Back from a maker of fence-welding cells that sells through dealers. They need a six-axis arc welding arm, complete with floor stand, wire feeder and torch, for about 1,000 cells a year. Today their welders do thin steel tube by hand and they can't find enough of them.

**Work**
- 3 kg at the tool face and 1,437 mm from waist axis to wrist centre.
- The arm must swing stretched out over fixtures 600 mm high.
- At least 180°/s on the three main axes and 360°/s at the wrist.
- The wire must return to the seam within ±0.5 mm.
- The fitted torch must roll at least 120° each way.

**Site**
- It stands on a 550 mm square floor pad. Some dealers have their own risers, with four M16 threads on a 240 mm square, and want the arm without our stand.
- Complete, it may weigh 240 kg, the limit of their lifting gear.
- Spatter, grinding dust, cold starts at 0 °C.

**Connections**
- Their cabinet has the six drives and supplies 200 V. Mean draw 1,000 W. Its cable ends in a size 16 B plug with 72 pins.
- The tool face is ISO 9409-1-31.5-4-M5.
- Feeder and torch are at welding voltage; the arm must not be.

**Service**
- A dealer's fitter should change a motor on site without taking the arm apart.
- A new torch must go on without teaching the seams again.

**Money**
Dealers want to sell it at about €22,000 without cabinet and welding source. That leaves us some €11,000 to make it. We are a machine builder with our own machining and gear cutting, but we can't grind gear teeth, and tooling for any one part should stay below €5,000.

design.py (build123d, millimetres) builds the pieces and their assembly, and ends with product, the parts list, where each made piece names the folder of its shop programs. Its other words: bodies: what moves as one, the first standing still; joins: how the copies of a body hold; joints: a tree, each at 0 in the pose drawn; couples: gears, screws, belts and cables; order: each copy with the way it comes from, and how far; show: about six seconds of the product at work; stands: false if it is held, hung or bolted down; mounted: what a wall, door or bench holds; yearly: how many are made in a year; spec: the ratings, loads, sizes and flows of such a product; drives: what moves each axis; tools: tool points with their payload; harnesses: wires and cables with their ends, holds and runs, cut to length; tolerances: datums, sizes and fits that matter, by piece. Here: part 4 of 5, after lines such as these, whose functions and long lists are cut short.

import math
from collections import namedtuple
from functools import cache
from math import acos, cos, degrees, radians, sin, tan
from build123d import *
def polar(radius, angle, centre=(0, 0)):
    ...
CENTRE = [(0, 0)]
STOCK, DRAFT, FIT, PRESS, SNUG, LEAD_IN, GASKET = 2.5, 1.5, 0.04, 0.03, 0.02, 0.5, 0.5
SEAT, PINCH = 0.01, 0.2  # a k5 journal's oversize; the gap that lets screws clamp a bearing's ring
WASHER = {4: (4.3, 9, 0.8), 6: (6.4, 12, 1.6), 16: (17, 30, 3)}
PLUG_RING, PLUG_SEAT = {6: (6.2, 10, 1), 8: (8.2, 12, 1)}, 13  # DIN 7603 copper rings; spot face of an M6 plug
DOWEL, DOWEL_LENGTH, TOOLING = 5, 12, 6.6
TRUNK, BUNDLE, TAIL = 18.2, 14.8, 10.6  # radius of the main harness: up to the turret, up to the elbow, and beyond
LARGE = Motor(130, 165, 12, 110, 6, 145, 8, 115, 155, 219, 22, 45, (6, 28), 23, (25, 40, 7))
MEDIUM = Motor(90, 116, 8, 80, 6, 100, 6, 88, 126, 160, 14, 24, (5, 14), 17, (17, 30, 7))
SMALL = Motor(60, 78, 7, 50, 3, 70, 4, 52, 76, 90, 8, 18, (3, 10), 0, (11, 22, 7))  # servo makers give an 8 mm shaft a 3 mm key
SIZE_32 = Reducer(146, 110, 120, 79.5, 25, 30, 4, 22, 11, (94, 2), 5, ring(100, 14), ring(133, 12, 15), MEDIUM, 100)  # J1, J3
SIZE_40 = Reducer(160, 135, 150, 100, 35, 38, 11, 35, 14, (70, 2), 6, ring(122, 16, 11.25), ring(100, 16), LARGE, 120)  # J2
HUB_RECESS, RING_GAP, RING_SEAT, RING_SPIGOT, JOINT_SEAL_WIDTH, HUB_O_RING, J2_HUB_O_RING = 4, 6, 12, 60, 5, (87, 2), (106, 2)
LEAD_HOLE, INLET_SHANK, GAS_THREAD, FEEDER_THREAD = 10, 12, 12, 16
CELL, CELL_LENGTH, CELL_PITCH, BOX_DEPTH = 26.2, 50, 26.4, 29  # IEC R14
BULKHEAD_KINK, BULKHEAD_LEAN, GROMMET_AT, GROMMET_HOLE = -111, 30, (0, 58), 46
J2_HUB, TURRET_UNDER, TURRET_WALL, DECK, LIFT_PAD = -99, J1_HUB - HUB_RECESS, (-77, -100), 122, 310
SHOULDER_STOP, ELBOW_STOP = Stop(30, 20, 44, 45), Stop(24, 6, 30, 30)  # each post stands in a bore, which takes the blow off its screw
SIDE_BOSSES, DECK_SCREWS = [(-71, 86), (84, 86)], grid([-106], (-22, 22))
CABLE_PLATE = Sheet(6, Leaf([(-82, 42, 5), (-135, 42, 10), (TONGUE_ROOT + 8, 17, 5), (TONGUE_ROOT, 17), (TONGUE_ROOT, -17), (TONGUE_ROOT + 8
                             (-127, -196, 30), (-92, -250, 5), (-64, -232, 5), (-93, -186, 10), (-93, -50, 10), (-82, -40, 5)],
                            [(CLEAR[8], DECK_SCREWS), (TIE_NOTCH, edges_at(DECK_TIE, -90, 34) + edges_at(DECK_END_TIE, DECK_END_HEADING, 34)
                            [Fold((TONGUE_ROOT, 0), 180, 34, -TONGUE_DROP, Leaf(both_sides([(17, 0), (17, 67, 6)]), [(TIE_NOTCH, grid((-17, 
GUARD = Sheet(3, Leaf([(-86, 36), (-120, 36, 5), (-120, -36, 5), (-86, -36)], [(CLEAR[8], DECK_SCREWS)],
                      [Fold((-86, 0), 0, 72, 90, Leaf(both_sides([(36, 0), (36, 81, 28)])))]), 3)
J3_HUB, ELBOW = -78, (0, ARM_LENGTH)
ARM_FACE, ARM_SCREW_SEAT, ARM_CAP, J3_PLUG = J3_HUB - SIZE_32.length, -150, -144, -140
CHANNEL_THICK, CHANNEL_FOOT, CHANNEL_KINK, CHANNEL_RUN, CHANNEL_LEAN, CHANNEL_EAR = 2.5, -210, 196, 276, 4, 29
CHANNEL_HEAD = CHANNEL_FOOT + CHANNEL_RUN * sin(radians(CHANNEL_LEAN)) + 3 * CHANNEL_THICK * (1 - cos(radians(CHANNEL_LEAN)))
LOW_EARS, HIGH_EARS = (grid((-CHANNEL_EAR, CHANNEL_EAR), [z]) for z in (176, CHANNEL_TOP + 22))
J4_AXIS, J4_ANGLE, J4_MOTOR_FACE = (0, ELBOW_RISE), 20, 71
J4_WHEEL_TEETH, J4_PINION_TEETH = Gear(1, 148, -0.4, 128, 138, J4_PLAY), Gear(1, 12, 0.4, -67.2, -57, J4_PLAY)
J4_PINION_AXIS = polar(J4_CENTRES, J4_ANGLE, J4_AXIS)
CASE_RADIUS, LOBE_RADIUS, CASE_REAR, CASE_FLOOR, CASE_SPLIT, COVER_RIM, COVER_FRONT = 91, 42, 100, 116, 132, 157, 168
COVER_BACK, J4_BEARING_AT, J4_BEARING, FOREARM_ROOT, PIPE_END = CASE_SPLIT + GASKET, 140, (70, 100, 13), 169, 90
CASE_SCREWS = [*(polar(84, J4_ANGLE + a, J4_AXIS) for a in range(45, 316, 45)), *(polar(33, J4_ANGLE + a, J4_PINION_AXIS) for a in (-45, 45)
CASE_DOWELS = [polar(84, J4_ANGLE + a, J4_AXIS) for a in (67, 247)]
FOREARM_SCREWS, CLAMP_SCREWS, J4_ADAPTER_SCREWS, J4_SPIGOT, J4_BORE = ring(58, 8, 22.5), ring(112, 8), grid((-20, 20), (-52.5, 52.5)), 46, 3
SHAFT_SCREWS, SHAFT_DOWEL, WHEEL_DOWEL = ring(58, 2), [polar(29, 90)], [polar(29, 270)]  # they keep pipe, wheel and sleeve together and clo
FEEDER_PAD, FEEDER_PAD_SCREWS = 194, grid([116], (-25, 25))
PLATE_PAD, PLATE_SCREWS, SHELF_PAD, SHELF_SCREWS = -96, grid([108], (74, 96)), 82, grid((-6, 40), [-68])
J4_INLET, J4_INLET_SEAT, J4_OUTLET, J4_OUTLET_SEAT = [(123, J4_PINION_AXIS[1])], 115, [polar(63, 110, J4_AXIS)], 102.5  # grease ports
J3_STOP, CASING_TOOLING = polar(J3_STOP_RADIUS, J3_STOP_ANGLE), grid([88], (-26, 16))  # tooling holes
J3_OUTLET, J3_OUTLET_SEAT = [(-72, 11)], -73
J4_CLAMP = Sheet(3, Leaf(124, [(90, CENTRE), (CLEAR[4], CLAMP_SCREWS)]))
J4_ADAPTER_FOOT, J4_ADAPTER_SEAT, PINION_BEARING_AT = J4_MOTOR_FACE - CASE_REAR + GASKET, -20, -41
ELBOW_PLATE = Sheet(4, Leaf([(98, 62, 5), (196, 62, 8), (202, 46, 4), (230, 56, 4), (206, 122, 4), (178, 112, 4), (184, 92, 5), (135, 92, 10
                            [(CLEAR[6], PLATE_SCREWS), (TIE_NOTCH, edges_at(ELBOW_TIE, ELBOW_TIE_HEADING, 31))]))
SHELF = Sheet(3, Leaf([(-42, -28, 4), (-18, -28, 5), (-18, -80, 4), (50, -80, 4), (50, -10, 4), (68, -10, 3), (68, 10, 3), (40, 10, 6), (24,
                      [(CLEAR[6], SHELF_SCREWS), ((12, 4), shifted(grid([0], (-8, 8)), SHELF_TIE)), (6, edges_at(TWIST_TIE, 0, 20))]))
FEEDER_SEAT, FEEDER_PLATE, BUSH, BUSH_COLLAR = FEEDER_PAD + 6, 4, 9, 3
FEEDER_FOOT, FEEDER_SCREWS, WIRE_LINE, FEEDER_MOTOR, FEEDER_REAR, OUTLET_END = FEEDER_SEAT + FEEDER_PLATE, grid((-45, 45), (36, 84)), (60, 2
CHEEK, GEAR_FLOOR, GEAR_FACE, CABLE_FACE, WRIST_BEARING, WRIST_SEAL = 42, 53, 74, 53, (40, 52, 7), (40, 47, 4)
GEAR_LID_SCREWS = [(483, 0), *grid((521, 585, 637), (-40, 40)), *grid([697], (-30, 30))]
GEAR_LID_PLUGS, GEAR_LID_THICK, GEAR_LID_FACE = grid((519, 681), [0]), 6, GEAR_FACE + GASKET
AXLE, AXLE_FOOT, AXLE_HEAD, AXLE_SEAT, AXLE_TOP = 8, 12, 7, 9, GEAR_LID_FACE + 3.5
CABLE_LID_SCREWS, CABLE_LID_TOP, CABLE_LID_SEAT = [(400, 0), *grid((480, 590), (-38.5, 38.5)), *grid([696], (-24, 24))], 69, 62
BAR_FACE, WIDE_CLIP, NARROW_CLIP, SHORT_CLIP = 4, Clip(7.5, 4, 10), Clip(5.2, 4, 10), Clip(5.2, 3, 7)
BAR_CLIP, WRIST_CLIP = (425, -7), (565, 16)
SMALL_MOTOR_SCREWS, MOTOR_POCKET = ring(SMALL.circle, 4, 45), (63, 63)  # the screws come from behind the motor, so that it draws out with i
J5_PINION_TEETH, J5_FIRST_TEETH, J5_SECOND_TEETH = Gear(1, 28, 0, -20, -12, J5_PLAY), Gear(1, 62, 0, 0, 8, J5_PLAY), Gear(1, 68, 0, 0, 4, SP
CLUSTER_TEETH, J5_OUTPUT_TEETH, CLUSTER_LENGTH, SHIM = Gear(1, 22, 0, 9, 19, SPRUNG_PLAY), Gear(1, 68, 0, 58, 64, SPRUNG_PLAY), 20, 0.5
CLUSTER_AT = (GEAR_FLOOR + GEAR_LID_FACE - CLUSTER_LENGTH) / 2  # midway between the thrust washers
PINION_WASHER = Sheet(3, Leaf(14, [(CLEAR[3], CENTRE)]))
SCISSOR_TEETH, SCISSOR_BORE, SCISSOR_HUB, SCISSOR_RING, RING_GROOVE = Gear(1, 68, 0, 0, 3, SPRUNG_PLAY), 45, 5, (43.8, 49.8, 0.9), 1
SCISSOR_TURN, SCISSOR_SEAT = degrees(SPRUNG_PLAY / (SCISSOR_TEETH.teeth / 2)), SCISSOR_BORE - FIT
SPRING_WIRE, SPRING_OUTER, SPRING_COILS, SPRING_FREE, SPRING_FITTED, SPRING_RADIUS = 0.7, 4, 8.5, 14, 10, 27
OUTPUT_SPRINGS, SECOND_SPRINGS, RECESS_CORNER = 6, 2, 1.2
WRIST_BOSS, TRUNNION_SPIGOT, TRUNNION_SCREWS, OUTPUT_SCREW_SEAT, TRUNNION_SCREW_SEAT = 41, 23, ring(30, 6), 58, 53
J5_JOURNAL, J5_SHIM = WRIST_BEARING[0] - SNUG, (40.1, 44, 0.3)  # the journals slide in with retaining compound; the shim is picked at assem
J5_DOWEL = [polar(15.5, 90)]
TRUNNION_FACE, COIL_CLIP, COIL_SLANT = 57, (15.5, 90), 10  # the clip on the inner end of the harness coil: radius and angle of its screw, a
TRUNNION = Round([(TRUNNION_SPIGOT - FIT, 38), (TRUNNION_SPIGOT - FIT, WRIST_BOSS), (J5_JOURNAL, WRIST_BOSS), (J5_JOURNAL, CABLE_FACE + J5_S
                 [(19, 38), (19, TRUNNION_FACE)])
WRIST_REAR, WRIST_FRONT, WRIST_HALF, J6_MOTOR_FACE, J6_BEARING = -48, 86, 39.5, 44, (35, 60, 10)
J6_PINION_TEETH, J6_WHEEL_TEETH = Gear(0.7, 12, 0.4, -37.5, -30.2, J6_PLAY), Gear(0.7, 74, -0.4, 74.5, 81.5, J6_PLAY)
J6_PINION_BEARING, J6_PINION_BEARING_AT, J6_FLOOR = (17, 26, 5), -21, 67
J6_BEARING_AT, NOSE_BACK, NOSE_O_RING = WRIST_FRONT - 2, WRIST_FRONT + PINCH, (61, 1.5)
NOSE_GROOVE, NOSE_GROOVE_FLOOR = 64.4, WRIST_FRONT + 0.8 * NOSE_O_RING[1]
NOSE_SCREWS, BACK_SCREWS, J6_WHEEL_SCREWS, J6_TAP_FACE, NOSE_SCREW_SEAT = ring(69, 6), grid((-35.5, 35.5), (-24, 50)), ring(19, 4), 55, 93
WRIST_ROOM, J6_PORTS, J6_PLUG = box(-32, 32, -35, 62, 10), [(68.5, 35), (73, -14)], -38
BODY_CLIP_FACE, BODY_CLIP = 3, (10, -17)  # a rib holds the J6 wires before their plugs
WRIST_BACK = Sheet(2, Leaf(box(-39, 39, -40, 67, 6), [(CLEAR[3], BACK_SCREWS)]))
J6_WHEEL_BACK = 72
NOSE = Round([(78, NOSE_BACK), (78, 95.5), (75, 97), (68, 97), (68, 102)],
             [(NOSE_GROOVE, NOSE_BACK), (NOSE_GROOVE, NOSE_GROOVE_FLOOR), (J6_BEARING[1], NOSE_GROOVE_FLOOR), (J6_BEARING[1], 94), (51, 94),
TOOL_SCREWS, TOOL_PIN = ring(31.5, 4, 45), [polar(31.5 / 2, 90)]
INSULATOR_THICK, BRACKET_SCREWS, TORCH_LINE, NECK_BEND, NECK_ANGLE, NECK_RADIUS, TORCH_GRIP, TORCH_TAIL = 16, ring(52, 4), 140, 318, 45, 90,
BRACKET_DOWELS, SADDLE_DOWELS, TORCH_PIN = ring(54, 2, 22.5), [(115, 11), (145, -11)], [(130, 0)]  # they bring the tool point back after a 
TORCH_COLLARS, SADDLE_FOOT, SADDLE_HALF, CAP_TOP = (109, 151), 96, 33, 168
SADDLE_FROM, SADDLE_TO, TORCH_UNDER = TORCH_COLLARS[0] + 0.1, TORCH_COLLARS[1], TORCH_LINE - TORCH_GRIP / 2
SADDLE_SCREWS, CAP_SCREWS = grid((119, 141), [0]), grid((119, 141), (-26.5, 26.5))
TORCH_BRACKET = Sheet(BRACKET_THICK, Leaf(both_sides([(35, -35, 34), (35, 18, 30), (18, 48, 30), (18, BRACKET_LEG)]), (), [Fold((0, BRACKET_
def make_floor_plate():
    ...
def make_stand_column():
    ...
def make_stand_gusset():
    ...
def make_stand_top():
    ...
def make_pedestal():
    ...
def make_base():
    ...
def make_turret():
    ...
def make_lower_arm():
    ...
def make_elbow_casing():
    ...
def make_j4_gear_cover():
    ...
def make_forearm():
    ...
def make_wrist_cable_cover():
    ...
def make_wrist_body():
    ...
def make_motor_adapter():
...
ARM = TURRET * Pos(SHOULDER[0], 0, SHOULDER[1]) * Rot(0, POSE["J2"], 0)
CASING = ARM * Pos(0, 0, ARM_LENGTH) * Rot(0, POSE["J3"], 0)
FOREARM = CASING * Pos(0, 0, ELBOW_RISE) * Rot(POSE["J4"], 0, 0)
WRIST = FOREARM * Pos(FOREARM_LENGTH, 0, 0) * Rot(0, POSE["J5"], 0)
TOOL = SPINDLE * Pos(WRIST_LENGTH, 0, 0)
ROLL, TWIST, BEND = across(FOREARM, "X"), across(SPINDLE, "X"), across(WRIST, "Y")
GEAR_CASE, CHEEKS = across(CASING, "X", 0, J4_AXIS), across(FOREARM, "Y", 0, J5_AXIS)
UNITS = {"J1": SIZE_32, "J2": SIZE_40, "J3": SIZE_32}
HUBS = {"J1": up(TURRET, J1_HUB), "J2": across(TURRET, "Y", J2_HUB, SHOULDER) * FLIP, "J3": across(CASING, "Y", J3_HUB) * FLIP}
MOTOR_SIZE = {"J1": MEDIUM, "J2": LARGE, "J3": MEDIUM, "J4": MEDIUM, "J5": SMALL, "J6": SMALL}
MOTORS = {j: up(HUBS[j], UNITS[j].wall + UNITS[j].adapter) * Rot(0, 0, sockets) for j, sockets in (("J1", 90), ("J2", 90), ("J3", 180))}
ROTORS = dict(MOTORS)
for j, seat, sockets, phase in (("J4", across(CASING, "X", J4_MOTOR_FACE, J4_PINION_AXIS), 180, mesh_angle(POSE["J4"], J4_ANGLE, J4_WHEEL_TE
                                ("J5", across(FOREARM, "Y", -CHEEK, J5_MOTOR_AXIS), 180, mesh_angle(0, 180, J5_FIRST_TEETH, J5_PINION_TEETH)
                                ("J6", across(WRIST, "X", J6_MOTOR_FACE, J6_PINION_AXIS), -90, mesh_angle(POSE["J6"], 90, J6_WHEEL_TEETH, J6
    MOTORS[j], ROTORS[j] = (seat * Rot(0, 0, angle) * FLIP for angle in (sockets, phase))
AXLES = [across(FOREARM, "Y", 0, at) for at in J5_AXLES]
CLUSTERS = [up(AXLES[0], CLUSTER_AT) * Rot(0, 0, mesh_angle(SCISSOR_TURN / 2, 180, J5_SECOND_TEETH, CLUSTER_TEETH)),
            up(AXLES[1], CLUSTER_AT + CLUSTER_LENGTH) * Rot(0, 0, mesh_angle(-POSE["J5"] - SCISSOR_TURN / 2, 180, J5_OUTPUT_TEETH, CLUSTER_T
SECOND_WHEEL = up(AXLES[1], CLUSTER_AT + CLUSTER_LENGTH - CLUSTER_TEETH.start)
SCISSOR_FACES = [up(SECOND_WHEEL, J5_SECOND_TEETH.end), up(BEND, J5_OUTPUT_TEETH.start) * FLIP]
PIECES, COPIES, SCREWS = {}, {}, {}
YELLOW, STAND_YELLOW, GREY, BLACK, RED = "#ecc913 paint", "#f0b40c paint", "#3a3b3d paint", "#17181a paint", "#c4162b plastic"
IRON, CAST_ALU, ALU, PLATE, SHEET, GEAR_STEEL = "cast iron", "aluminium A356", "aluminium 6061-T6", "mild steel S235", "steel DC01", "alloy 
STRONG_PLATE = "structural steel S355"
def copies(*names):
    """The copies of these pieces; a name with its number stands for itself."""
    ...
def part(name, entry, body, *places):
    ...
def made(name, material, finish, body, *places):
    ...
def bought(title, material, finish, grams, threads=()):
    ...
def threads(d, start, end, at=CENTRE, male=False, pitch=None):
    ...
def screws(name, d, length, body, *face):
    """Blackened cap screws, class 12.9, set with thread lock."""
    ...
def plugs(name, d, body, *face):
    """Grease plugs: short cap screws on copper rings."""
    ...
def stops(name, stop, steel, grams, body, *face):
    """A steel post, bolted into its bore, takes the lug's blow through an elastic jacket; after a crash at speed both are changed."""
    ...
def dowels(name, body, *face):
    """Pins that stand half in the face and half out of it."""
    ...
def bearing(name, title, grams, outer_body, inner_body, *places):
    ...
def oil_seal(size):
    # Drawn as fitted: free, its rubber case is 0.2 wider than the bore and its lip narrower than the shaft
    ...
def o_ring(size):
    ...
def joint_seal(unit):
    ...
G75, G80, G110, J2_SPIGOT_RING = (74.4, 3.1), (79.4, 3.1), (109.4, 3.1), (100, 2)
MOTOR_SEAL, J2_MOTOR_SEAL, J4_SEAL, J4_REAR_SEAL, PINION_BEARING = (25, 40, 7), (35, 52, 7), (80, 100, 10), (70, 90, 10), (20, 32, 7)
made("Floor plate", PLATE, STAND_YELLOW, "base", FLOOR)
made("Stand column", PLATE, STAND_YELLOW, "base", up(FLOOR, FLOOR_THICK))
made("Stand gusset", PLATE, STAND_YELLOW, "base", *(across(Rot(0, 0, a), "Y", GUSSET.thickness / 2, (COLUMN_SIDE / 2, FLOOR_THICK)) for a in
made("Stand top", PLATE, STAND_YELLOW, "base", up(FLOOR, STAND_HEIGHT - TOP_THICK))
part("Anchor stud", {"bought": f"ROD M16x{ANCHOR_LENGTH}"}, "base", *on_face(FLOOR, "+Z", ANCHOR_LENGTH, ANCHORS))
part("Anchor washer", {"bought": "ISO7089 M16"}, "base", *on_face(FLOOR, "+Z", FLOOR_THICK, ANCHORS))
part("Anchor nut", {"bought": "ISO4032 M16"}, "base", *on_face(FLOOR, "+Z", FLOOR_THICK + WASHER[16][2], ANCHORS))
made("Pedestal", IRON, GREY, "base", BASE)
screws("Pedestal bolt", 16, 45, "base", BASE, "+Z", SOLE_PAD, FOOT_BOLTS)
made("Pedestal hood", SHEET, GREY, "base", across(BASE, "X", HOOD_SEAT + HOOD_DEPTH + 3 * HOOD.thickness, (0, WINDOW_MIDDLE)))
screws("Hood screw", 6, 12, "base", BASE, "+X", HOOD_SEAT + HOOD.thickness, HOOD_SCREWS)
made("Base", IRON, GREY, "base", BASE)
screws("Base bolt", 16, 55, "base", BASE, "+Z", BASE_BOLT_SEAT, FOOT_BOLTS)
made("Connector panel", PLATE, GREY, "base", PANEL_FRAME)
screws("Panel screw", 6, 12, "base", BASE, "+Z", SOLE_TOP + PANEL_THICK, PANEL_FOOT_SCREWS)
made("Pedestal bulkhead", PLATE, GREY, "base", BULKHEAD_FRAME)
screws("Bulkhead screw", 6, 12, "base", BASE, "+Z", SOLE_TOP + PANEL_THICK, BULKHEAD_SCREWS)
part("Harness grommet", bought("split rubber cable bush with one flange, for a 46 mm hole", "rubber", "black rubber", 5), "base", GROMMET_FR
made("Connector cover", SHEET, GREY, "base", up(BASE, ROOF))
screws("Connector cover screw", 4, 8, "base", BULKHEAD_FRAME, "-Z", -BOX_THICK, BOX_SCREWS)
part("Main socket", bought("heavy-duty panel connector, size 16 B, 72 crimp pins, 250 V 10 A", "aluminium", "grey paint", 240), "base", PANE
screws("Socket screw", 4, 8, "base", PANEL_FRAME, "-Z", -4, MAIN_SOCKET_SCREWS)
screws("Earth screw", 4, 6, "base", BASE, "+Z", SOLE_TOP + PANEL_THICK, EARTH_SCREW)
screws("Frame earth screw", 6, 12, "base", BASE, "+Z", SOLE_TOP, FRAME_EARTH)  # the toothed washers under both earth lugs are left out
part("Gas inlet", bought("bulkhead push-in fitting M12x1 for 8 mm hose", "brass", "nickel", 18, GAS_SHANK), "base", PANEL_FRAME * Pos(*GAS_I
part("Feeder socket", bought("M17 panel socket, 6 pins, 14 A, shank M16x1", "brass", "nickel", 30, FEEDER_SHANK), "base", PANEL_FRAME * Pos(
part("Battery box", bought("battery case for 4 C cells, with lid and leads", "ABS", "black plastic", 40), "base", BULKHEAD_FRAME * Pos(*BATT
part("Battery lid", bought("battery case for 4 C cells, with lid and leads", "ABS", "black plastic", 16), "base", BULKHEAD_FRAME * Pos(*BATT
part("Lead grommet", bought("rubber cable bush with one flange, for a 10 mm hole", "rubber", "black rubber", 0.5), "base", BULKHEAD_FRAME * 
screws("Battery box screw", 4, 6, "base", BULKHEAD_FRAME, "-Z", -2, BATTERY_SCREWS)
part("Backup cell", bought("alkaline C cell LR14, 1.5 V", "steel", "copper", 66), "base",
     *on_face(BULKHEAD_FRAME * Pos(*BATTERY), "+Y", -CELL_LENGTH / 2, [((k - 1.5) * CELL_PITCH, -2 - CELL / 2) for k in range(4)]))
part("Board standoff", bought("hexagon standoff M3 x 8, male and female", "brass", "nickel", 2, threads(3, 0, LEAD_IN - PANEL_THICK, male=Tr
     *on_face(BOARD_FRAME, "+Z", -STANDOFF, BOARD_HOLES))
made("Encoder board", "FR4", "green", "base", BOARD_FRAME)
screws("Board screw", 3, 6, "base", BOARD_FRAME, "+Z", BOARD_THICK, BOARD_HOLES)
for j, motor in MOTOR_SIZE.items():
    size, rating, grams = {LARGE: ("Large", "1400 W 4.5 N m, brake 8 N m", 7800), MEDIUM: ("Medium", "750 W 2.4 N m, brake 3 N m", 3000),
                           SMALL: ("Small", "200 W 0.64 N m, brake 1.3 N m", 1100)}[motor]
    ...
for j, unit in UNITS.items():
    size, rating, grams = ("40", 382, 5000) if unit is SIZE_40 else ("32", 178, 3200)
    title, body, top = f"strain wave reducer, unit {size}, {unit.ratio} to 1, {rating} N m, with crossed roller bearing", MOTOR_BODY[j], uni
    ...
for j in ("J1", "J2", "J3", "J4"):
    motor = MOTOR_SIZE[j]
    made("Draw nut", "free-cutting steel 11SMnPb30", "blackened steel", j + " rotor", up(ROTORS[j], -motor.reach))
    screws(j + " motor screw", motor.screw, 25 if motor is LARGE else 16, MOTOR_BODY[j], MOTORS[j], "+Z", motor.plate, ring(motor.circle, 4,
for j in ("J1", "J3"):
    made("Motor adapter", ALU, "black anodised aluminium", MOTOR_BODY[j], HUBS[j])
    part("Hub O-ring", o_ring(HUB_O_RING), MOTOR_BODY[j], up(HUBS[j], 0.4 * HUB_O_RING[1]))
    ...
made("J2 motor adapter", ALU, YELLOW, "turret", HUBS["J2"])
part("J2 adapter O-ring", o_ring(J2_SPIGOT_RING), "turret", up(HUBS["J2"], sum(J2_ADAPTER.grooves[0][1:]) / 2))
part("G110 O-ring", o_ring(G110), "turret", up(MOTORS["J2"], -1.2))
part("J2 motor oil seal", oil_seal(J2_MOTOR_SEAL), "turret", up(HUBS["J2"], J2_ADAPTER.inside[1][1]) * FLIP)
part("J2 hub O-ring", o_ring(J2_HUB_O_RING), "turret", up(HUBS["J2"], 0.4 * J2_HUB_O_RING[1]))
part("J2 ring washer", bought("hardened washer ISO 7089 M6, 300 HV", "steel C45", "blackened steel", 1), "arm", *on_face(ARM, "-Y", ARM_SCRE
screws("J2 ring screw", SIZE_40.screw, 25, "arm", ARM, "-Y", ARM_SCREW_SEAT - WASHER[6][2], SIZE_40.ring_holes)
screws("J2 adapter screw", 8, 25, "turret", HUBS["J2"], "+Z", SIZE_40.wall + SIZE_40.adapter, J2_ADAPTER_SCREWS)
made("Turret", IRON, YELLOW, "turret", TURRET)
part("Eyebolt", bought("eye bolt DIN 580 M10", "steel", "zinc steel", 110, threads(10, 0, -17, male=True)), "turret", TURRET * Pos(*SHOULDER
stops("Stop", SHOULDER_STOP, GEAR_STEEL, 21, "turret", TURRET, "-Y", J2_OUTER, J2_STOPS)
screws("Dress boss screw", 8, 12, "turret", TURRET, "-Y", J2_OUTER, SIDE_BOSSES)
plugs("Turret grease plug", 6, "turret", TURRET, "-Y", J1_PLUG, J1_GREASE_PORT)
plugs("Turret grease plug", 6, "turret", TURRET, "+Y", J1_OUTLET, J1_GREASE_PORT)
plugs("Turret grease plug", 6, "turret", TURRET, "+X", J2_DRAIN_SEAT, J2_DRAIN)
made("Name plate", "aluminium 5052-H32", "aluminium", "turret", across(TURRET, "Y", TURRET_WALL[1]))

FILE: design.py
made("Turret cable plate", PLATE, YELLOW, "turret", up(TURRET, DECK))
made("Turret cable cover", PLATE, YELLOW, "turret", up(TURRET, DECK + CABLE_PLATE.thickness))
screws("Cable plate screw, thread lock", 8, 20, "turret", TURRET, "+Z", DECK + CABLE_PLATE.thickness + GUARD.thickness, DECK_SCREWS)

made("Lower arm", CAST_ALU, YELLOW, "arm", ARM)
plugs("Arm grease plug", 8, "arm", ARM, "-Y", ARM_SCREW_SEAT, CENTRE)
plugs("Arm grease plug", 8, "arm", ARM, "-Y", J3_PLUG, [ELBOW])
made("Arm cable channel", PLATE, YELLOW, "arm", across(ARM, "Y", CHANNEL_FOOT))
screws("Channel screw, thread lock", 6, 12, "arm", ARM, "-Y", CHANNEL_FOOT - CHANNEL_THICK, LOW_EARS)
screws("Channel screw, thread lock", 6, 12, "arm", ARM, "-Y", CHANNEL_HEAD - CHANNEL_THICK, HIGH_EARS)

made("Elbow casing", CAST_ALU, YELLOW, "casing", CASING)
stops("Elbow stop", ELBOW_STOP, "steel C45", 7, "casing", CASING, "-Y", J3_HUB - HUB_RECESS, [J3_STOP])
plugs("Elbow grease plug", 6, "casing", CASING, "+Y", J4_INLET_SEAT, J4_INLET)
plugs("Elbow grease plug", 6, "casing", CASING, "-X", J4_OUTLET_SEAT, J4_OUTLET)
plugs("Elbow grease plug", 6, "casing", CASING, "-X", J3_OUTLET_SEAT, J3_OUTLET)
made("J4 gear cover", CAST_ALU, YELLOW, "casing", CASING)
made("J4 cover gasket", "card", "grey card", "casing", across(CASING, "X", CASE_SPLIT))
dowels("Cover dowel", "casing", CASING, "+X", CASE_SPLIT, CASE_DOWELS)
screws("Gear cover screw", 5, 35, "casing", CASING, "+X", COVER_RIM, CASE_SCREWS)
bearing("J4 bearing", "crossed roller bearing RB 7013, 70 x 100 x 13, 27.7 kN", 350, "casing", "forearm", up(GEAR_CASE, J4_BEARING_AT))
made("J4 bearing clamp", PLATE, "blackened steel", "casing", up(GEAR_CASE, J4_BEARING_AT - J4_CLAMP.thickness))
screws("Bearing clamp screw, thread lock", 4, 10, "casing", GEAR_CASE, "-Z", J4_BEARING_AT - J4_CLAMP.thickness, CLAMP_SCREWS)
part("J4 oil seal", oil_seal(J4_SEAL), "casing", up(GEAR_CASE, COVER_FRONT) * FLIP)
part("J4 rear oil seal", oil_seal(J4_REAR_SEAL), "casing", up(GEAR_CASE, CASE_REAR))
made("J4 motor adapter", ALU, YELLOW, "casing", MOTORS["J4"])
made("J4 motor gasket", "card", "grey card", "casing", up(MOTORS["J4"], -GASKET))
made("J4 adapter gasket", "card", "grey card", "casing", across(CASING, "X", CASE_REAR - GASKET, J4_PINION_AXIS))
J4_ADAPTER_FACE = across(CASING, "X", J4_MOTOR_FACE - J4_ADAPTER_SEAT, J4_PINION_AXIS)
part("J4 adapter washer", {"bought": "ISO7089 M6"}, "casing", *on_face(J4_ADAPTER_FACE, "-Z", 0, J4_ADAPTER_SCREWS))
screws("J4 adapter screw", 6, 20, "casing", J4_ADAPTER_FACE, "-Z", -WASHER[6][2], J4_ADAPTER_SCREWS)
made("J4 pinion", GEAR_STEEL, "ground steel", "J4 rotor", ROTORS["J4"])
screws("J4 pinion screw", 4, 30, "J4 rotor", ROTORS["J4"], "-Z", J4_PINION_TEETH.start, CENTRE)
bearing("Pinion bearing", "ball bearing 20 x 32 x 7, series 6804, 4 kN", 18, "casing", "J4 rotor", up(MOTORS["J4"], PINION_BEARING_AT))
part("Pinion circlip", bought("shaft circlip DIN 471 20 x 1.2, groove 19 x 1.3", "spring steel", "blackened steel", 1.308), "J4 rotor", up(ROTORS["J4"], PINION_BEARING_AT) * FLIP)
made("Elbow cable plate", STRONG_PLATE, YELLOW, "casing", across(CASING, "Y", PLATE_PAD))
screws("Elbow plate screw, thread lock", 6, 12, "casing", CASING, "-Y", PLATE_PAD - ELBOW_PLATE.thickness, PLATE_SCREWS)
made("Elbow cable shelf", STRONG_PLATE, YELLOW, "casing", up(CASING, SHELF_PAD))
screws("Shelf screw, thread lock", 6, 12, "casing", CASING, "+Z", SHELF_PAD + SHELF.thickness, SHELF_SCREWS)

FEEDER, TORCH = "MIG feeder unit, four rolls, disc motor 24 V 80 W, with gas valve", "robot MIG torch 350 A, 45 degree neck"
made("Feeder bracket", PLATE, BLACK, "casing", up(CASING, FEEDER_PAD))
screws("Feeder bracket screw, thread lock", 8, 20, "casing", CASING, "+Z", FEEDER_SEAT, FEEDER_PAD_SCREWS)
made("Feeder insulator", "phenolic laminate", "#2b2522 plastic", "casing", up(CASING, FEEDER_SEAT))
part("Feeder body", bought(FEEDER, "aluminium", "#9a9d9c paint", 1700, threads(6, FEEDER_FOOT, FEEDER_FOOT + 12, FEEDER_SCREWS)), "casing", CASING)
part("Feeder motor", bought(FEEDER, "steel", "#b9b195 paint", 1900), "casing", CASING)
part("Feeder knob", bought(FEEDER, "PA6", "black plastic", 50), "casing", CASING)
part("Feeder outlet", bought(FEEDER, "brass", "brass", 200), "casing", CASING)
part("Feeder boot", bought(FEEDER, "PA6", "black plastic", 150), "casing", CASING)
part("Feeder valve", bought(FEEDER, "brass", "brass", 150), "casing", CASING)
part("Feeder valve coil", bought(FEEDER, "PA6", "black plastic", 45), "casing", CASING)
part("Insulating bush", bought("insulating shoulder bush for M6, 9 x 8, collar 20 x 3, glass epoxy", "FR4", "#2b2522 plastic", 2), "casing", *on_face(CASING, "-Z", FEEDER_PAD, FEEDER_SCREWS))
part("Feeder washer", {"bought": "ISO7089 M6"}, "casing", *on_face(CASING, "-Z", FEEDER_PAD - BUSH_COLLAR, FEEDER_SCREWS))
screws("Feeder screw", 6, 25, "casing", CASING, "-Z", FEEDER_PAD - BUSH_COLLAR - WASHER[6][2], FEEDER_SCREWS)

made("Forearm", CAST_ALU, YELLOW, "forearm", FOREARM)
made("J4 wheel", GEAR_STEEL, "ground steel", "forearm", ROLL)
made("J4 pipe", "steel C45", "blackened steel", "forearm", ROLL)
part("Pipe grommet", bought("rubber diaphragm grommet with one flange, for a 38 mm bore and an 8 mm cable", "rubber NBR", "black rubber", 8), "forearm", up(ROLL, PIPE_END))
made("J4 sleeve", "steel C45", "blackened steel", "forearm", ROLL)
dowels("J4 shaft dowel", "forearm", ROLL, "-Z", J4_BEARING_AT + PINCH, WHEEL_DOWEL)
dowels("J4 shaft dowel", "forearm", ROLL, "+Z", FOREARM_ROOT, SHAFT_DOWEL)
screws("J4 shaft screw", 5, 60, "forearm", ROLL, "-Z", PIPE_END, SHAFT_SCREWS)
screws("Forearm screw", 5, 90, "forearm", ROLL, "-Z", PIPE_END, FOREARM_SCREWS)
bearing("J5 bearing", "sealed ball bearing 40 x 52 x 7, series 6808, 3.4 kN", 33, "forearm", "wrist", *(up(side, GEAR_FLOOR - WRIST_BEARING[2]) for side in (CHEEKS, CHEEKS * FLIP)))
part("Wrist oil seal", oil_seal(WRIST_SEAL), "forearm", up(CHEEKS, CHEEK - 0.2))
made("J5 pinion", GEAR_STEEL, "ground steel", "J5 rotor", ROTORS["J5"])
made("J5 pinion washer", "steel C45", "blackened steel", "J5 rotor", up(ROTORS["J5"], J5_PINION_TEETH.start) * FLIP)
screws("J5 pinion screw", 3, 12, "J5 rotor", ROTORS["J5"], "-Z", J5_PINION_TEETH.start - PINION_WASHER.thickness, CENTRE)
made("Wrist motor gasket", "card", "grey card", "forearm", up(MOTORS["J5"], -GASKET))
screws("J5 motor screw", 4, 16, "forearm", MOTORS["J5"], "+Z", SMALL.plate, SMALL_MOTOR_SCREWS)
made("Cluster axle", "bearing steel 100Cr6", "ground steel", "forearm", *AXLES)
part("Thrust washer", bought("shim ring DIN 988 8 x 14 x 0.5", "spring steel", "steel", 0.4), "forearm", *(up(axle, z) for z in (GEAR_FLOOR, GEAR_LID_FACE - SHIM) for axle in AXLES))
for body, cluster in zip(("first cluster", "second cluster"), CLUSTERS):
    made("J5 cluster pinion", GEAR_STEEL, "ground steel", body, cluster)
    for name, material, grams in (("cup", "case-hardened sheet steel", 1.65), ("needles", "bearing steel", 1.35)):
        part("Needle bearing " + name, bought("drawn cup needle bearing HK0810, 8 x 12 x 10", material, "bright steel", grams), body, cluster, up(cluster, CLUSTER_LENGTH / 2))
made("J5 first wheel", GEAR_STEEL, "ground steel", "first cluster", up(AXLES[0], CLUSTER_AT + CLUSTER_TEETH.start - J5_FIRST_TEETH.end))
made("J5 second wheel", GEAR_STEEL, "ground steel", "second cluster", SECOND_WHEEL)
# A scissor wheel gives by a tenth of a degree on its hub, and counts with the body of its wheel
for body, face, count in zip(("second cluster", "wrist"), SCISSOR_FACES, (SECOND_SPRINGS, OUTPUT_SPRINGS)):
    made("J5 scissor wheel", GEAR_STEEL, "ground steel", body, face * Rot(0, 0, SCISSOR_TURN))
    made("Scissor spring", "spring steel", "steel", body, *(across(face * Rot(0, 0, 360 * k / count), "Y", SPRING_FITTED / 2, (SPRING_RADIUS, 0)) for k in range(count)))
    part("Scissor ring", bought("spiral retaining ring for a 45 mm shaft, light series, groove 43.8 x 1", "spring steel", "blackened steel", 3), body, up(face, SCISSOR_TEETH.end + RING_GROOVE - SCISSOR_RING[2]))
made("Wrist gear gasket", "card", "grey card", "forearm", across(FOREARM, "Y", -GEAR_FACE))
made("Wrist gear cover", "aluminium 5052-H32", YELLOW, "forearm", across(FOREARM, "Y", -GEAR_LID_FACE))
screws("Wrist gear cover screw", 4, 12, "forearm", FOREARM, "-Y", -GEAR_LID_FACE - GEAR_LID_THICK, GEAR_LID_SCREWS)
plugs("Wrist grease plug", 6, "forearm", FOREARM, "-Y", -GEAR_LID_FACE - GEAR_LID_THICK, GEAR_LID_PLUGS)
made("Wrist cable gasket", "card", "grey card", "forearm", across(FOREARM, "Y", CABLE_FACE + GASKET))
made("Wrist cable cover", CAST_ALU, YELLOW, "forearm", FOREARM * Pos(0, GASKET, 0))
screws("Wrist cable cover screw", 4, 16, "forearm", FOREARM, "+Y", CABLE_LID_SEAT + GASKET, CABLE_LID_SCREWS)
CLIPS = {"bar": ("Forearm cable clip-1", WIDE_CLIP, "forearm", across(FOREARM, "Y", BAR_FACE, BAR_CLIP) * Rot(0, 180, 0)),
         "clip": ("Wrist cable clip-1", NARROW_CLIP, "forearm", across(FOREARM, "Y", CABLE_FACE, WRIST_CLIP) * Rot(0, 180, 0)),
         "rib": ("Wrist cable clip-2", NARROW_CLIP, "wrist", across(WRIST, "X", BODY_CLIP_FACE, BODY_CLIP) * Rot(0, 180, 0)),
         "trunnion": ("Trunnion cable clip-1", SHORT_CLIP, "wrist", BEND * FLIP * Pos(*polar(*COIL_CLIP), TRUNNION_FACE) * Rot(0, 0, COIL_CLIP[1] + COIL_SLANT - 90))}
for clip, size, body, foot in CLIPS.values():
    part(clip.rpartition("-")[0], bought(f"nylon P-clip for {size.bore} mm, M{size.screw}", "PA6", "black plastic", 1), body, foot)
    screws("Trunnion clip screw" if size is SHORT_CLIP else "Clip screw", size.screw, 8, body, foot, "+Z", 2, CENTRE)

made("Wrist body", CAST_ALU, YELLOW, "wrist", WRIST)
made("J5 output wheel", GEAR_STEEL, "ground steel", "wrist", BEND)
dowels("J5 wheel dowel", "wrist", BEND, "-Z", WRIST_BOSS, J5_DOWEL)
screws("J5 wheel screw", 4, 25, "wrist", BEND, "+Z", OUTPUT_SCREW_SEAT, TRUNNION_SCREWS)
made("J5 trunnion", "steel C45", "blackened steel", "wrist", BEND * FLIP)
part("Trunnion bush", bought("plain bush 17 x 19 x 20, acetal", "acetal (POM)", "white plastic", 1.6), "wrist", up(BEND * FLIP, TRUNNION.inside[0][1] - LEAD_IN))
part("J5 shim", bought("precision shim ring 40 x 44 x 0.3", "spring steel", "steel", 0.6), "wrist", up(BEND * FLIP, CABLE_FACE))
screws("Trunnion screw", 4, 20, "wrist", BEND * FLIP, "+Z", TRUNNION_SCREW_SEAT, TRUNNION_SCREWS)
made("Wrist rear gasket", "card", "grey card", "wrist", across(WRIST, "X", WRIST_REAR - GASKET))
made("Wrist rear cover", "aluminium 5052-H32", YELLOW, "wrist", across(WRIST, "X", WRIST_REAR - GASKET - WRIST_BACK.thickness))
screws("Rear cover screw", 3, 8, "wrist", WRIST, "-X", WRIST_REAR - GASKET - WRIST_BACK.thickness, BACK_SCREWS)
made("Wrist motor gasket", "card", "grey card", "wrist", up(MOTORS["J6"], -GASKET))
screws("J6 motor screw", 4, 16, "wrist", MOTORS["J6"], "+Z", SMALL.plate, SMALL_MOTOR_SCREWS)
made("J6 pinion", GEAR_STEEL, "ground steel", "J6 rotor", ROTORS["J6"])
part("J6 pinion screw", {"bought": "ISO7380 M3x25", "finish": "blackened steel"}, "J6 rotor", up(ROTORS["J6"], J6_PINION_TEETH.start) * FLIP)
bearing("J6 pinion bearing", "sealed ball bearing 17 x 26 x 5, series 6803, 2.6 kN", 8, "wrist", "J6 rotor", up(MOTORS["J6"], J6_PINION_BEARING_AT))
part("J6 grease plug", {"bought": "ISO4026 M6x8", "finish": "blackened steel"}, "wrist", *on_face(WRIST, "-Y", J6_PLUG - 1, J6_PORTS))  # flush, to pass the cheek
part("Nose O-ring", o_ring(NOSE_O_RING), "wrist", across(WRIST, "X", (WRIST_FRONT + NOSE_GROOVE_FLOOR) / 2))
made("Nose ring", ALU, "black anodised aluminium", "wrist", across(WRIST, "X"))
screws("Nose screw", 3, 16, "wrist", WRIST, "+X", NOSE_SCREW_SEAT, NOSE_SCREWS)
bearing("J6 bearing", "crossed roller bearing RB 3510, 35 x 60 x 10, 9.12 kN", 130, "wrist", "flange", across(WRIST, "X", J6_BEARING_AT))
part("Wrist oil seal", oil_seal(WRIST_SEAL), "wrist", across(WRIST, "X", NOSE.inside[-1][1]) * FLIP)

made("Tool flange", "alloy steel 42CrMo4", "blackened steel", "flange", TWIST)
made("J6 wheel", GEAR_STEEL, "ground steel", "flange", TWIST)
screws("J6 wheel screw", 4, 20, "flange", TWIST, "-Z", J6_WHEEL_BACK, J6_WHEEL_SCREWS)

dowels("Tool pin", "flange", TOOL, "+X", 0, TOOL_PIN)
made("Flange insulator", "phenolic laminate", "#2b2522 plastic", "flange", across(TOOL, "X"))
screws("Insulator screw", 5, 12, "flange", TOOL, "+X", 5, TOOL_SCREWS)
dowels("Bracket dowel", "flange", TOOL, "+X", INSULATOR_THICK, BRACKET_DOWELS)
made("Torch bracket", "aluminium 5052-H32", "aluminium", "flange", across(TOOL, "X", INSULATOR_THICK))
screws("Torch bracket screw", 5, 20, "flange", TOOL, "+X", INSULATOR_THICK + TORCH_BRACKET.thickness, BRACKET_SCREWS)
made("Torch saddle", "phenolic laminate", "black plastic", "flange", TOOL)
dowels("Saddle dowel", "flange", TOOL, "-Z", SADDLE_FOOT, SADDLE_DOWELS)
dowels("Torch pin", "flange", TOOL, "+Z", TORCH_UNDER, TORCH_PIN)
screws("Saddle screw", 6, 25, "flange", TOOL, "-Z", SADDLE_FOOT - TORCH_BRACKET.thickness, SADDLE_SCREWS)
made("Torch cap", "phenolic laminate", "black plastic", "flange", TOOL)
screws("Torch cap screw", 5, 40, "flange", TOOL, "+Z", CAP_TOP, CAP_SCREWS)
part("Torch body", bought(TORCH, "PA6-GF30", "#2a2b2d plastic", 420), "flange", TOOL)
part("Torch neck", bought(TORCH, "brass", "#a89a72 paint", 230), "flange", TOOL)
part("Contact tip", bought(TORCH, "copper", "copper", 15), "flange", TOOL)
part("Gas nozzle", bought(TORCH, "copper", "nickel", 60), "flange", TOOL)


def placed(name, piece):
    return [COPIES[copy][1] * piece for copy in copies(name)]


def screwed(name):
    return placed(name, make_screw(*SCREWS[name]))


if __name__ == "__main__":
    assembly = Compound(children=[
        *placed("Floor plate", make_floor_plate()),  # Floor plate
        *placed("Stand column", make_stand_column()),  # Stand column
        *placed("Stand gusset", make_stand_gusset()),  # Stand gusset
        *placed("Stand top", make_stand_top()),  # Stand top
        *placed("Anchor stud", make_anchor_stud()),  # Anchor stud
        *placed("Anchor washer", make_tube(*WASHER[16])),  # Anchor washer
        *placed("Anchor nut", make_anchor_nut()),  # Anchor nut
        *placed("Pedestal", make_pedestal()),  # Pedestal
        *screwed("Pedestal bolt"),  # Pedestal bolt
        *placed("Pedestal hood", make_pedestal_hood()),  # Pedestal hood
        *screwed("Hood screw"),  # Hood screw
        *placed("Base", make_base()),  # Base
        *screwed("Base bolt"),  # Base bolt
        *placed("Connector panel", make_connector_panel()),  # Connector panel
        *screwed("Panel screw"),  # Panel screw
        *placed("Pedestal bulkhead", make_pedestal_bulkhead()),  # Pedestal bulkhead
        *screwed("Bulkhead screw"),  # Bulkhead screw
        *placed("Harness grommet", make_grommet(2 * TRUNK, GROMMET_HOLE)),  # Harness grommet
        *placed("Connector cover", make_connector_cover()),  # Connector cover
        *screwed("Connector cover screw"),  # Connector cover screw
        *placed("Main socket", make_main_socket()),  # Main socket
        *screwed("Socket screw"),  # Socket screw
        *screwed("Earth screw"),  # Earth screw
        *screwed("Frame earth screw"),  # Frame earth screw
        *placed("Gas inlet", make_panel_inlet(GAS_THREAD, 8)),  # Gas inlet
        *placed("Feeder socket", make_panel_inlet(FEEDER_THREAD, 13)),  # Feeder socket
        *placed("Battery box", make_battery_box()),  # Battery box
        *placed("Battery lid", make_battery_lid()),  # Battery lid
        *placed("Lead grommet", make_grommet(6, LEAD_HOLE)),  # Lead grommet
        *screwed("Battery box screw"),  # Battery box screw
        *placed("Backup cell", make_pin(CELL, CELL_LENGTH)),  # Backup cell
        *placed("Board standoff", make_standoff()),  # Board standoff
        *placed("Encoder board", make_encoder_board()),  # Encoder board
        *screwed("Board screw"),  # Board screw
        *placed("Medium motor stator", make_motor_stator(MEDIUM)),  # Medium motor stator
        *placed("Medium motor rotor", make_motor_rotor(MEDIUM)),  # Medium motor rotor
        *placed("Medium motor brake", make_motor_brake(MEDIUM)),  # Medium motor brake
        *placed("Medium motor encoder", make_motor_encoder(MEDIUM)),  # Medium motor encoder
        *placed("Medium motor oil seal", make_oil_seal(*MEDIUM.seal)),  # Medium motor oil seal
        *placed("Medium key", make_key(MEDIUM)),  # Medium key
        *placed("Large motor stator", make_motor_stator(LARGE)),  # Large motor stator
        *placed("Large motor rotor", make_motor_rotor(LARGE)),  # Large motor rotor
        *placed("Large motor brake", make_motor_brake(LARGE)),  # Large motor brake
        *placed("Large motor encoder", make_motor_encoder(LARGE)),  # Large motor encoder
        *placed("Large motor oil seal", make_oil_seal(*LARGE.seal)),  # Large motor oil seal
        *placed("Large key", make_key(LARGE)),  # Large key
        *placed("Small motor stator", make_motor_stator(SMALL)),  # Small motor stator
        *placed("Small motor rotor", make_motor_rotor(SMALL)),  # Small motor rotor
        *placed("Small motor brake", make_motor_brake(SMALL)),  # Small motor brake
        *placed("Small motor encoder", make_motor_encoder(SMALL)),  # Small motor encoder
        *placed("Small motor oil seal", make_oil_seal(*SMALL.seal)),  # Small motor oil seal
        *placed("Small key", make_key(SMALL)),  # Small key
        *placed("Reducer 32 circular spline", make_reducer_hub(SIZE_32)),  # Reducer 32 circular spline
        *placed("Reducer 32 flexspline", make_reducer_ring(SIZE_32)),  # Reducer 32 flexspline
        *placed("Reducer 32 wave generator", make_wave_generator(SIZE_32)),  # Reducer 32 wave generator
        *placed("Reducer 32 oil seal", make_oil_seal(*joint_seal(SIZE_32))),  # Reducer 32 oil seal
        *placed("Reducer 32 O-ring", make_o_ring(*SIZE_32.o_ring)),  # Reducer 32 O-ring
        *placed("Sealing washer", make_tube(*WASHER[4])),  # Sealing washer
        *screwed("Wave generator screw"),  # Wave generator screw
        *screwed("J1 hub screw"),  # J1 hub screw
        *placed("Reducer 40 circular spline", make_reducer_hub(SIZE_40)),  # Reducer 40 circular spline
        *placed("Reducer 40 flexspline", make_reducer_ring(SIZE_40)),  # Reducer 40 flexspline
        *placed("Reducer 40 wave generator", make_wave_generator(SIZE_40)),  # Reducer 40 wave generator
        *placed("Reducer 40 oil seal", make_oil_seal(*joint_seal(SIZE_40))),  # Reducer 40 oil seal
        *placed("Reducer 40 O-ring", make_o_ring(*SIZE_40.o_ring)),  # Reducer 40 O-ring
        *screwed("J2 hub screw"),  # J2 hub screw
        *screwed("J3 hub screw"),  # J3 hub screw
        *placed("Draw nut", make_draw_nut()),  # Draw nut
        *screwed("J1 motor screw"),  # J1 motor screw
        *screwed("J2 motor screw"),  # J2 motor screw
        *screwed("J3 motor screw"),  # J3 motor screw
        *screwed("J4 motor screw"),  # J4 motor screw
        *placed("Motor adapter", make_motor_adapter()),  # Motor adapter
        *placed("Hub O-ring", make_o_ring(*HUB_O_RING)),  # Hub O-ring
        *placed("G75 O-ring", make_o_ring(*G75)),  # G75 O-ring
        *placed("G80 O-ring", make_o_ring(*G80)),  # G80 O-ring
        *placed("Motor oil seal", make_oil_seal(*MOTOR_SEAL)),  # Motor oil seal
        *screwed("J1 ring screw"),  # J1 ring screw
        *screwed("J1 adapter screw"),  # J1 adapter screw
        *screwed("J3 ring screw"),  # J3 ring screw
        *screwed("J3 adapter screw"),  # J3 adapter screw
        *placed("J2 motor adapter", make_j2_motor_adapter()),  # J2 motor adapter
        *placed("J2 adapter O-ring", make_o_ring(*J2_SPIGOT_RING)),  # J2 adapter O-ring
        *placed("G110 O-ring", make_o_ring(*G110)),  # G110 O-ring
        *placed("J2 motor oil seal", make_oil_seal(*J2_MOTOR_SEAL)),  # J2 motor oil seal
        *placed("J2 hub O-ring", make_o_ring(*J2_HUB_O_RING)),  # J2 hub O-ring
        *placed("J2 ring washer", make_tube(*WASHER[6])),  # J2 ring washer
        *screwed("J2 ring screw"),  # J2 ring screw
        *screwed("J2 adapter screw"),  # J2 adapter screw
        *placed("Turret", make_turret()),  # Turret
        *placed("Eyebolt", make_eyebolt()),  # Eyebolt
        *placed("Stop sleeve", make_stop_sleeve()),  # Stop sleeve
        *placed("Stop buffer", make_stop_buffer(SHOULDER_STOP)),  # Stop buffer
        *screwed("Stop screw"),  # Stop screw
        *screwed("Dress boss screw"),  # Dress boss screw
        *placed("Turret grease plug ring", make_tube(*PLUG_RING[6])),  # Turret grease plug ring
        *screwed("Turret grease plug"),  # Turret grease plug
        *placed("Name plate", make_name_plate()),  # Name plate
        *placed("Turret cable plate", make_turret_cable_plate()),  # Turret cable plate
        *placed("Turret cable cover", make_turret_cable_cover()),  # Turret cable cover
        *screwed("Cable plate screw, thread lock"),  # Cable plate screw, thread lock
        *placed("Lower arm", make_lower_arm()),  # Lower arm
        *placed("Arm grease plug ring", make_tube(*PLUG_RING[8])),  # Arm grease plug ring
        *screwed("Arm grease plug"),  # Arm grease plug
        *placed("Arm cable channel", make_arm_cable_channel()),  # Arm cable channel
        *screwed("Channel screw, thread lock"),  # Channel screw, thread lock
        *placed("Elbow casing", make_elbow_casing()),  # Elbow casing
        *placed("Elbow stop sleeve", make_elbow_stop_sleeve()),  # Elbow stop sleeve
        *placed("Elbow stop buffer", make_stop_buffer(ELBOW_STOP)),  # Elbow stop buffer
        *screwed("Elbow stop screw"),  # Elbow stop screw
        *placed("Elbow grease plug ring", make_tube(*PLUG_RING[6])),  # Elbow grease plug ring
        *screwed("Elbow grease plug"),  # Elbow grease plug
        *placed("J4 gear cover", make_j4_gear_cover()),  # J4 gear cover
        *placed("J4 cover gasket", make_j4_cover_gasket()),  # J4 cover gasket
        *placed("Cover dowel", make_pin(DOWEL, DOWEL_LENGTH)),  # Cover dowel
        *screwed("Gear cover screw"),  # Gear cover screw
        *placed("J4 bearing outer ring", make_bearing_ring(J4_BEARING, inner=False)),  # J4 bearing outer ring
        *placed("J4 bearing inner ring", make_bearing_ring(J4_BEARING, inner=True)),  # J4 bearing inner ring
        *placed("J4 bearing clamp", make_j4_bearing_clamp()),  # J4 bearing clamp
        *screwed("Bearing clamp screw, thread lock"),  # Bearing clamp screw, thread lock
        *placed("J4 oil seal", make_oil_seal(*J4_SEAL)),  # J4 oil seal
        *placed("J4 rear oil seal", make_oil_seal(*J4_REAR_SEAL)),  # J4 rear oil seal
        *placed("J4 motor adapter", make_j4_motor_adapter()),  # J4 motor adapter
        *placed("J4 motor gasket", make_j4_motor_gasket()),  # J4 motor gasket
        *placed("J4 adapter gasket", make_j4_adapter_gasket()),  # J4 adapter gasket
        *placed("J4 adapter washer", make_tube(*WASHER[6])),  # J4 adapter washer
        *screwed("J4 adapter screw"),  # J4 adapter screw
        *placed("J4 pinion", make_j4_pinion()),  # J4 pinion
        *screwed("J4 pinion screw"),  # J4 pinion screw
        *placed("Pinion bearing outer ring", make_bearing_ring(PINION_BEARING, inner=False)),  # Pinion bearing outer ring
        *placed("Pinion bearing inner ring", make_bearing_ring(PINION_BEARING, inner=True)),  # Pinion bearing inner ring
        *placed("Pinion circlip", make_external_circlip_ring()),  # Pinion circlip
        *placed("Elbow cable plate", make_elbow_cable_plate()),  # Elbow cable plate
        *screwed("Elbow plate screw, thread lock"),  # Elbow plate screw, thread lock
        *placed("Elbow cable shelf", make_elbow_cable_shelf()),  # Elbow cable shelf
        *screwed("Shelf screw, thread lock"),  # Shelf screw, thread lock
        *placed("Feeder bracket", make_feeder_bracket()),  # Feeder bracket
        *screwed("Feeder bracket screw, thread lock"),  # Feeder bracket screw, thread lock
        *placed("Feeder body", make_feeder_body()),  # Feeder body
        *placed("Feeder motor", make_feeder_motor()),  # Feeder motor
        *placed("Feeder knob", make_feeder_knob()),  # Feeder knob
        *placed("Feeder outlet", make_feeder_outlet()),  # Feeder outlet
        *placed("Feeder boot", make_feeder_boot()),  # Feeder boot
        *placed("Feeder valve", make_feeder_valve()),  # Feeder valve
        *placed("Feeder valve coil", make_feeder_valve_coil()),  # Feeder valve coil
        *placed("Feeder insulator", make_feeder_insulator()),  # Feeder insulator
        *placed("Insulating bush", make_insulating_bush()),  # Insulating bush
        *placed("Feeder washer", make_tube(*WASHER[6])),  # Feeder washer
        *screwed("Feeder screw"),  # Feeder screw
        *placed("Forearm", make_forearm()),  # Forearm
        *placed("J4 wheel", make_j4_wheel()),  # J4 wheel
        *placed("J4 pipe", make_j4_pipe()),  # J4 pipe
        *placed("Pipe grommet", make_pipe_grommet()),  # Pipe grommet
        *placed("J4 sleeve", make_j4_sleeve()),  # J4 sleeve
        *placed("J4 shaft dowel", make_pin(DOWEL, DOWEL_LENGTH)),  # J4 shaft dowel
        *screwed("J4 shaft screw"),  # J4 shaft screw
        *screwed("Forearm screw"),  # Forearm screw
        *placed("J5 bearing outer ring", make_bearing_ring(WRIST_BEARING, inner=False)),  # J5 bearing outer ring
        *placed("J5 bearing inner ring", make_bearing_ring(WRIST_BEARING, inner=True)),  # J5 bearing inner ring
        *placed("Wrist oil seal", make_oil_seal(*WRIST_SEAL)),  # Wrist oil seal
        *placed("J5 pinion", make_j5_pinion()),  # J5 pinion
        *placed("J5 pinion washer", make_j5_pinion_washer()),  # J5 pinion washer
        *screwed("J5 pinion screw"),  # J5 pinion screw
        *placed("Wrist motor gasket", make_wrist_motor_gasket()),  # Wrist motor gasket
        *screwed("J5 motor screw"),  # J5 motor screw
        *placed("Cluster axle", make_cluster_axle()),  # Cluster axle
        *placed("Thrust washer", make_tube(AXLE + 0.1, 14, SHIM)),  # Thrust washer
        *placed("J5 cluster pinion", make_j5_cluster_pinion()),  # J5 cluster pinion
        *placed("Needle bearing cup", make_needle_bearing_cup()),  # Needle bearing cup
        *placed("Needle bearing needles", make_needle_bearing_needles()),  # Needle bearing needles
        *placed("J5 first wheel", make_j5_first_wheel()),  # J5 first wheel
        *placed("J5 second wheel", make_j5_second_wheel()),  # J5 second wheel
        *placed("J5 scissor wheel", make_j5_scissor_wheel()),  # J5 scissor wheel
        *placed("Scissor spring", make_scissor_spring()),  # Scissor spring
        *placed("Scissor ring", make_tube(*SCISSOR_RING)),  # Scissor ring
        *placed("Wrist gear gasket", make_wrist_gear_gasket()),  # Wrist gear gasket
        *placed("Wrist gear cover", make_wrist_gear_cover()),  # Wrist gear cover
        *screwed("Wrist gear cover screw"),  # Wrist gear cover screw
        *placed("Wrist grease plug ring", make_tube(*PLUG_RING[6])),  # Wrist grease plug ring
        *screwed("Wrist grease plug"),  # Wrist grease plug
        *placed("Wrist cable gasket", make_wrist_cable_gasket()),  # Wrist cable gasket
        *placed("Wrist cable cover", make_wrist_cable_cover()),  # Wrist cable cover
        *screwed("Wrist cable cover screw"),  # Wrist cable cover screw
        *placed("Forearm cable clip", make_p_clip(*WIDE_CLIP)),  # Forearm cable clip
        *screwed("Clip screw"),  # Clip screw
        *placed("Wrist cable clip", make_p_clip(*NARROW_CLIP)),  # Wrist cable clip
        *placed("Trunnion cable clip", make_p_clip(*SHORT_CLIP)),  # Trunnion cable clip
        *screwed("Trunnion clip screw"),  # Trunnion clip screw
        *placed("Wrist body", make_wrist_body()),  # Wrist body
        *placed("J5 output wheel", make_j5_output_wheel()),  # J5 output wheel
        *placed("J5 wheel dowel", make_pin(DOWEL, DOWEL_LENGTH)),  # J5 wheel dowel
        *screwed("J5 wheel screw"),  # J5 wheel screw
        *placed("J5 trunnion", make_j5_trunnion()),  # J5 trunnion
        *placed("Trunnion bush", make_tube(17, 19 + PRESS, 20)),  # Trunnion bush
        *placed("J5 shim", make_tube(*J5_SHIM)),  # J5 shim
        *screwed("Trunnion screw"),  # Trunnion screw
        *placed("Wrist rear gasket", make_wrist_rear_gasket()),  # Wrist rear gasket
        *placed("Wrist rear cover", make_wrist_rear_cover()),  # Wrist rear cover
        *screwed("Rear cover screw"),  # Rear cover screw
        *screwed("J6 motor screw"),  # J6 motor screw
        *placed("J6 pinion", make_j6_pinion()),  # J6 pinion
        *placed("J6 pinion screw", make_button_screw(25)),  # J6 pinion screw
        *placed("J6 pinion bearing outer ring", make_bearing_ring(J6_PINION_BEARING, inner=False)),  # J6 pinion bearing outer ring
        *placed("J6 pinion bearing inner ring", make_bearing_ring(J6_PINION_BEARING, inner=True)),  # J6 pinion bearing inner ring
        *placed("J6 grease plug", make_set_screw(6, 8)),  # J6 grease plug
        *placed("Nose O-ring", make_o_ring(*NOSE_O_RING)),  # Nose O-ring
        *placed("Nose ring", make_nose_ring()),  # Nose ring
        *screwed("Nose screw"),  # Nose screw
        *placed("J6 bearing outer ring", make_bearing_ring(J6_BEARING, inner=False)),  # J6 bearing outer ring
        *placed("J6 bearing inner ring", make_bearing_ring(J6_BEARING, inner=True)),  # J6 bearing inner ring
        *placed("Tool flange", make_tool_flange()),  # Tool flange
        *placed("J6 wheel", make_j6_wheel()),  # J6 wheel
        *screwed("J6 wheel screw"),  # J6 wheel screw
        *placed("Tool pin", make_pin(DOWEL, DOWEL_LENGTH)),  # Tool pin
        *placed("Flange insulator", make_flange_insulator()),  # Flange insulator
        *screwed("Insulator screw"),  # Insulator screw
        *placed("Bracket dowel", make_pin(DOWEL, DOWEL_LENGTH)),  # Bracket dowel
        *placed("Torch bracket", make_torch_bracket()),  # Torch bracket
        *screwed("Torch bracket screw"),  # Torch bracket screw
        *placed("Torch saddle", make_torch_saddle()),  # Torch saddle
        *placed("Saddle dowel", make_pin(DOWEL, DOWEL_LENGTH)),  # Saddle dowel
        *placed("Torch pin", make_pin(DOWEL, DOWEL_LENGTH)),  # Torch pin
        *screwed("Saddle screw"),  # Saddle screw
        *placed("Torch cap", make_torch_cap()),  # Torch cap
        *screwed("Torch cap screw"),  # Torch cap screw
        *placed("Torch body", make_torch_body()),  # Torch body
        *placed("Torch neck", make_torch_neck()),  # Torch neck
        *placed("Contact tip", make_contact_tip()),  # Contact tip
        *placed("Gas nozzle", make_gas_nozzle()),  # Gas nozzle
    ])


# ---- Product
def at(frame, *point):
    return [round(c, 3) for c in (frame * Pos(*point or (0, 0, 0))).position]


def way(frame, *direction):
    return [round(c, 6) for c in ((frame * Pos(*direction)).position - frame.position).normalized()]

LEFT, RIGHT, AHEAD, BEHIND, ABOVE, BELOW = (0, 1, 0), (0, -1, 0), (1, 0, 0), (-1, 0, 0), (0, 0, 1), (0, 0, -1)


def put(names, side=ABOVE, travel=60, frame=None):
    """A step of the order; side is in the frame of the first copy, unless another is given."""
    what = [names] if names[0] == "@" else copies(*names.split(" + "))
    travel = SCREWS[what[0].rpartition("-")[0]][1] + 30 if what[0].rpartition("-")[0] in SCREWS else travel
    return {"put": what, "from": way(frame or COPIES[what[0]][1], *side), "travel": travel}


def steered(names, frame, *moves):
    """A step of several straight moves, listed from its place outward."""
    return {"put": [names] if names[0] == "@" else copies(names), "path": [[round(c, 3) for c in (frame * Pos(*move)).position - frame.position] for move in moves]}


def group(name, first, *steps):
    return {"group": name, "steps": [{"put": copies(*first.split(" + "))}, *steps]}


def of_motor(j, what):
    size = {LARGE: "Large", MEDIUM: "Medium", SMALL: "Small"}[MOTOR_SIZE[j]]
    return f"{size} {what}-{[k for k in MOTOR_SIZE if MOTOR_SIZE[k] is MOTOR_SIZE[j]].index(j) + 1}"


def of_reducer(j, what):
    return f"Reducer {40 if UNITS[j] is SIZE_40 else 32} {what}-{2 if j == 'J3' else 1}"


def motor_unit(j, *steps):
    motor = " + ".join(of_motor(j, "motor " + what) for what in ("stator", "rotor", "brake", "encoder", "oil seal"))
    return group(j + " motor unit", motor, put(of_motor(j, "key"), AHEAD, 20), *steps)


def main_drive(j, adapter, seal, spigot_ring, pilot_ring):
    """The motor with its adapter and wave generator goes into the reducer as one unit."""
    return [motor_unit(j, put(f"Draw nut-{j[1]}", BELOW), put(pilot_ring, BELOW, 80), put(adapter, BELOW, 90), put(j + " motor screw"), put(seal), put(spigot_ring, BELOW),
                       put(of_reducer(j, "wave generator"), BELOW, 80), put(f"Sealing washer-{j[1]}"), put(f"Wave generator screw-{j[1]}")),
            put(f"@{j} motor unit", ABOVE, 120, MOTORS[j]), put(j + " adapter screw")]


def reducer(j):
    return [group(j + " reducer", of_reducer(j, "flexspline") + " + " + of_reducer(j, "circular spline"), put(of_reducer(j, "oil seal"), BELOW), put(of_reducer(j, "O-ring"), BELOW)),
            put(f"@{j} reducer", ABOVE, 80, HUBS[j]), *[put("J2 ring washer")] * (j == "J2"), put(j + " ring screw")]


def plugged(name):
    return [put(copy) for pair in zip(copies(name + " ring"), copies(name)) for copy in pair]


def needles(number):
    return f"Needle bearing cup-{number} + Needle bearing needles-{number}"


def scissors(number):
    springs = copies("Scissor spring")[:SECOND_SPRINGS] if number == 1 else copies("Scissor spring")[SECOND_SPRINGS:]
    return [put(" + ".join(springs), ABOVE, 40, SCISSOR_FACES[number - 1]), put(f"J5 scissor wheel-{number}"), put(f"Scissor ring-{number}")]


def rings(name, number=1):
    return f"{name} outer ring-{number} + {name} inner ring-{number}"


ORDER = [
    {"put": ["Floor plate-1"]}, put("Stand column"), *(put(gusset, AHEAD) for gusset in copies("Stand gusset")), put("Stand top"),
    put("Anchor stud"), put("Anchor washer"), put("Anchor nut"), put("Pedestal"), put("Pedestal bolt"),
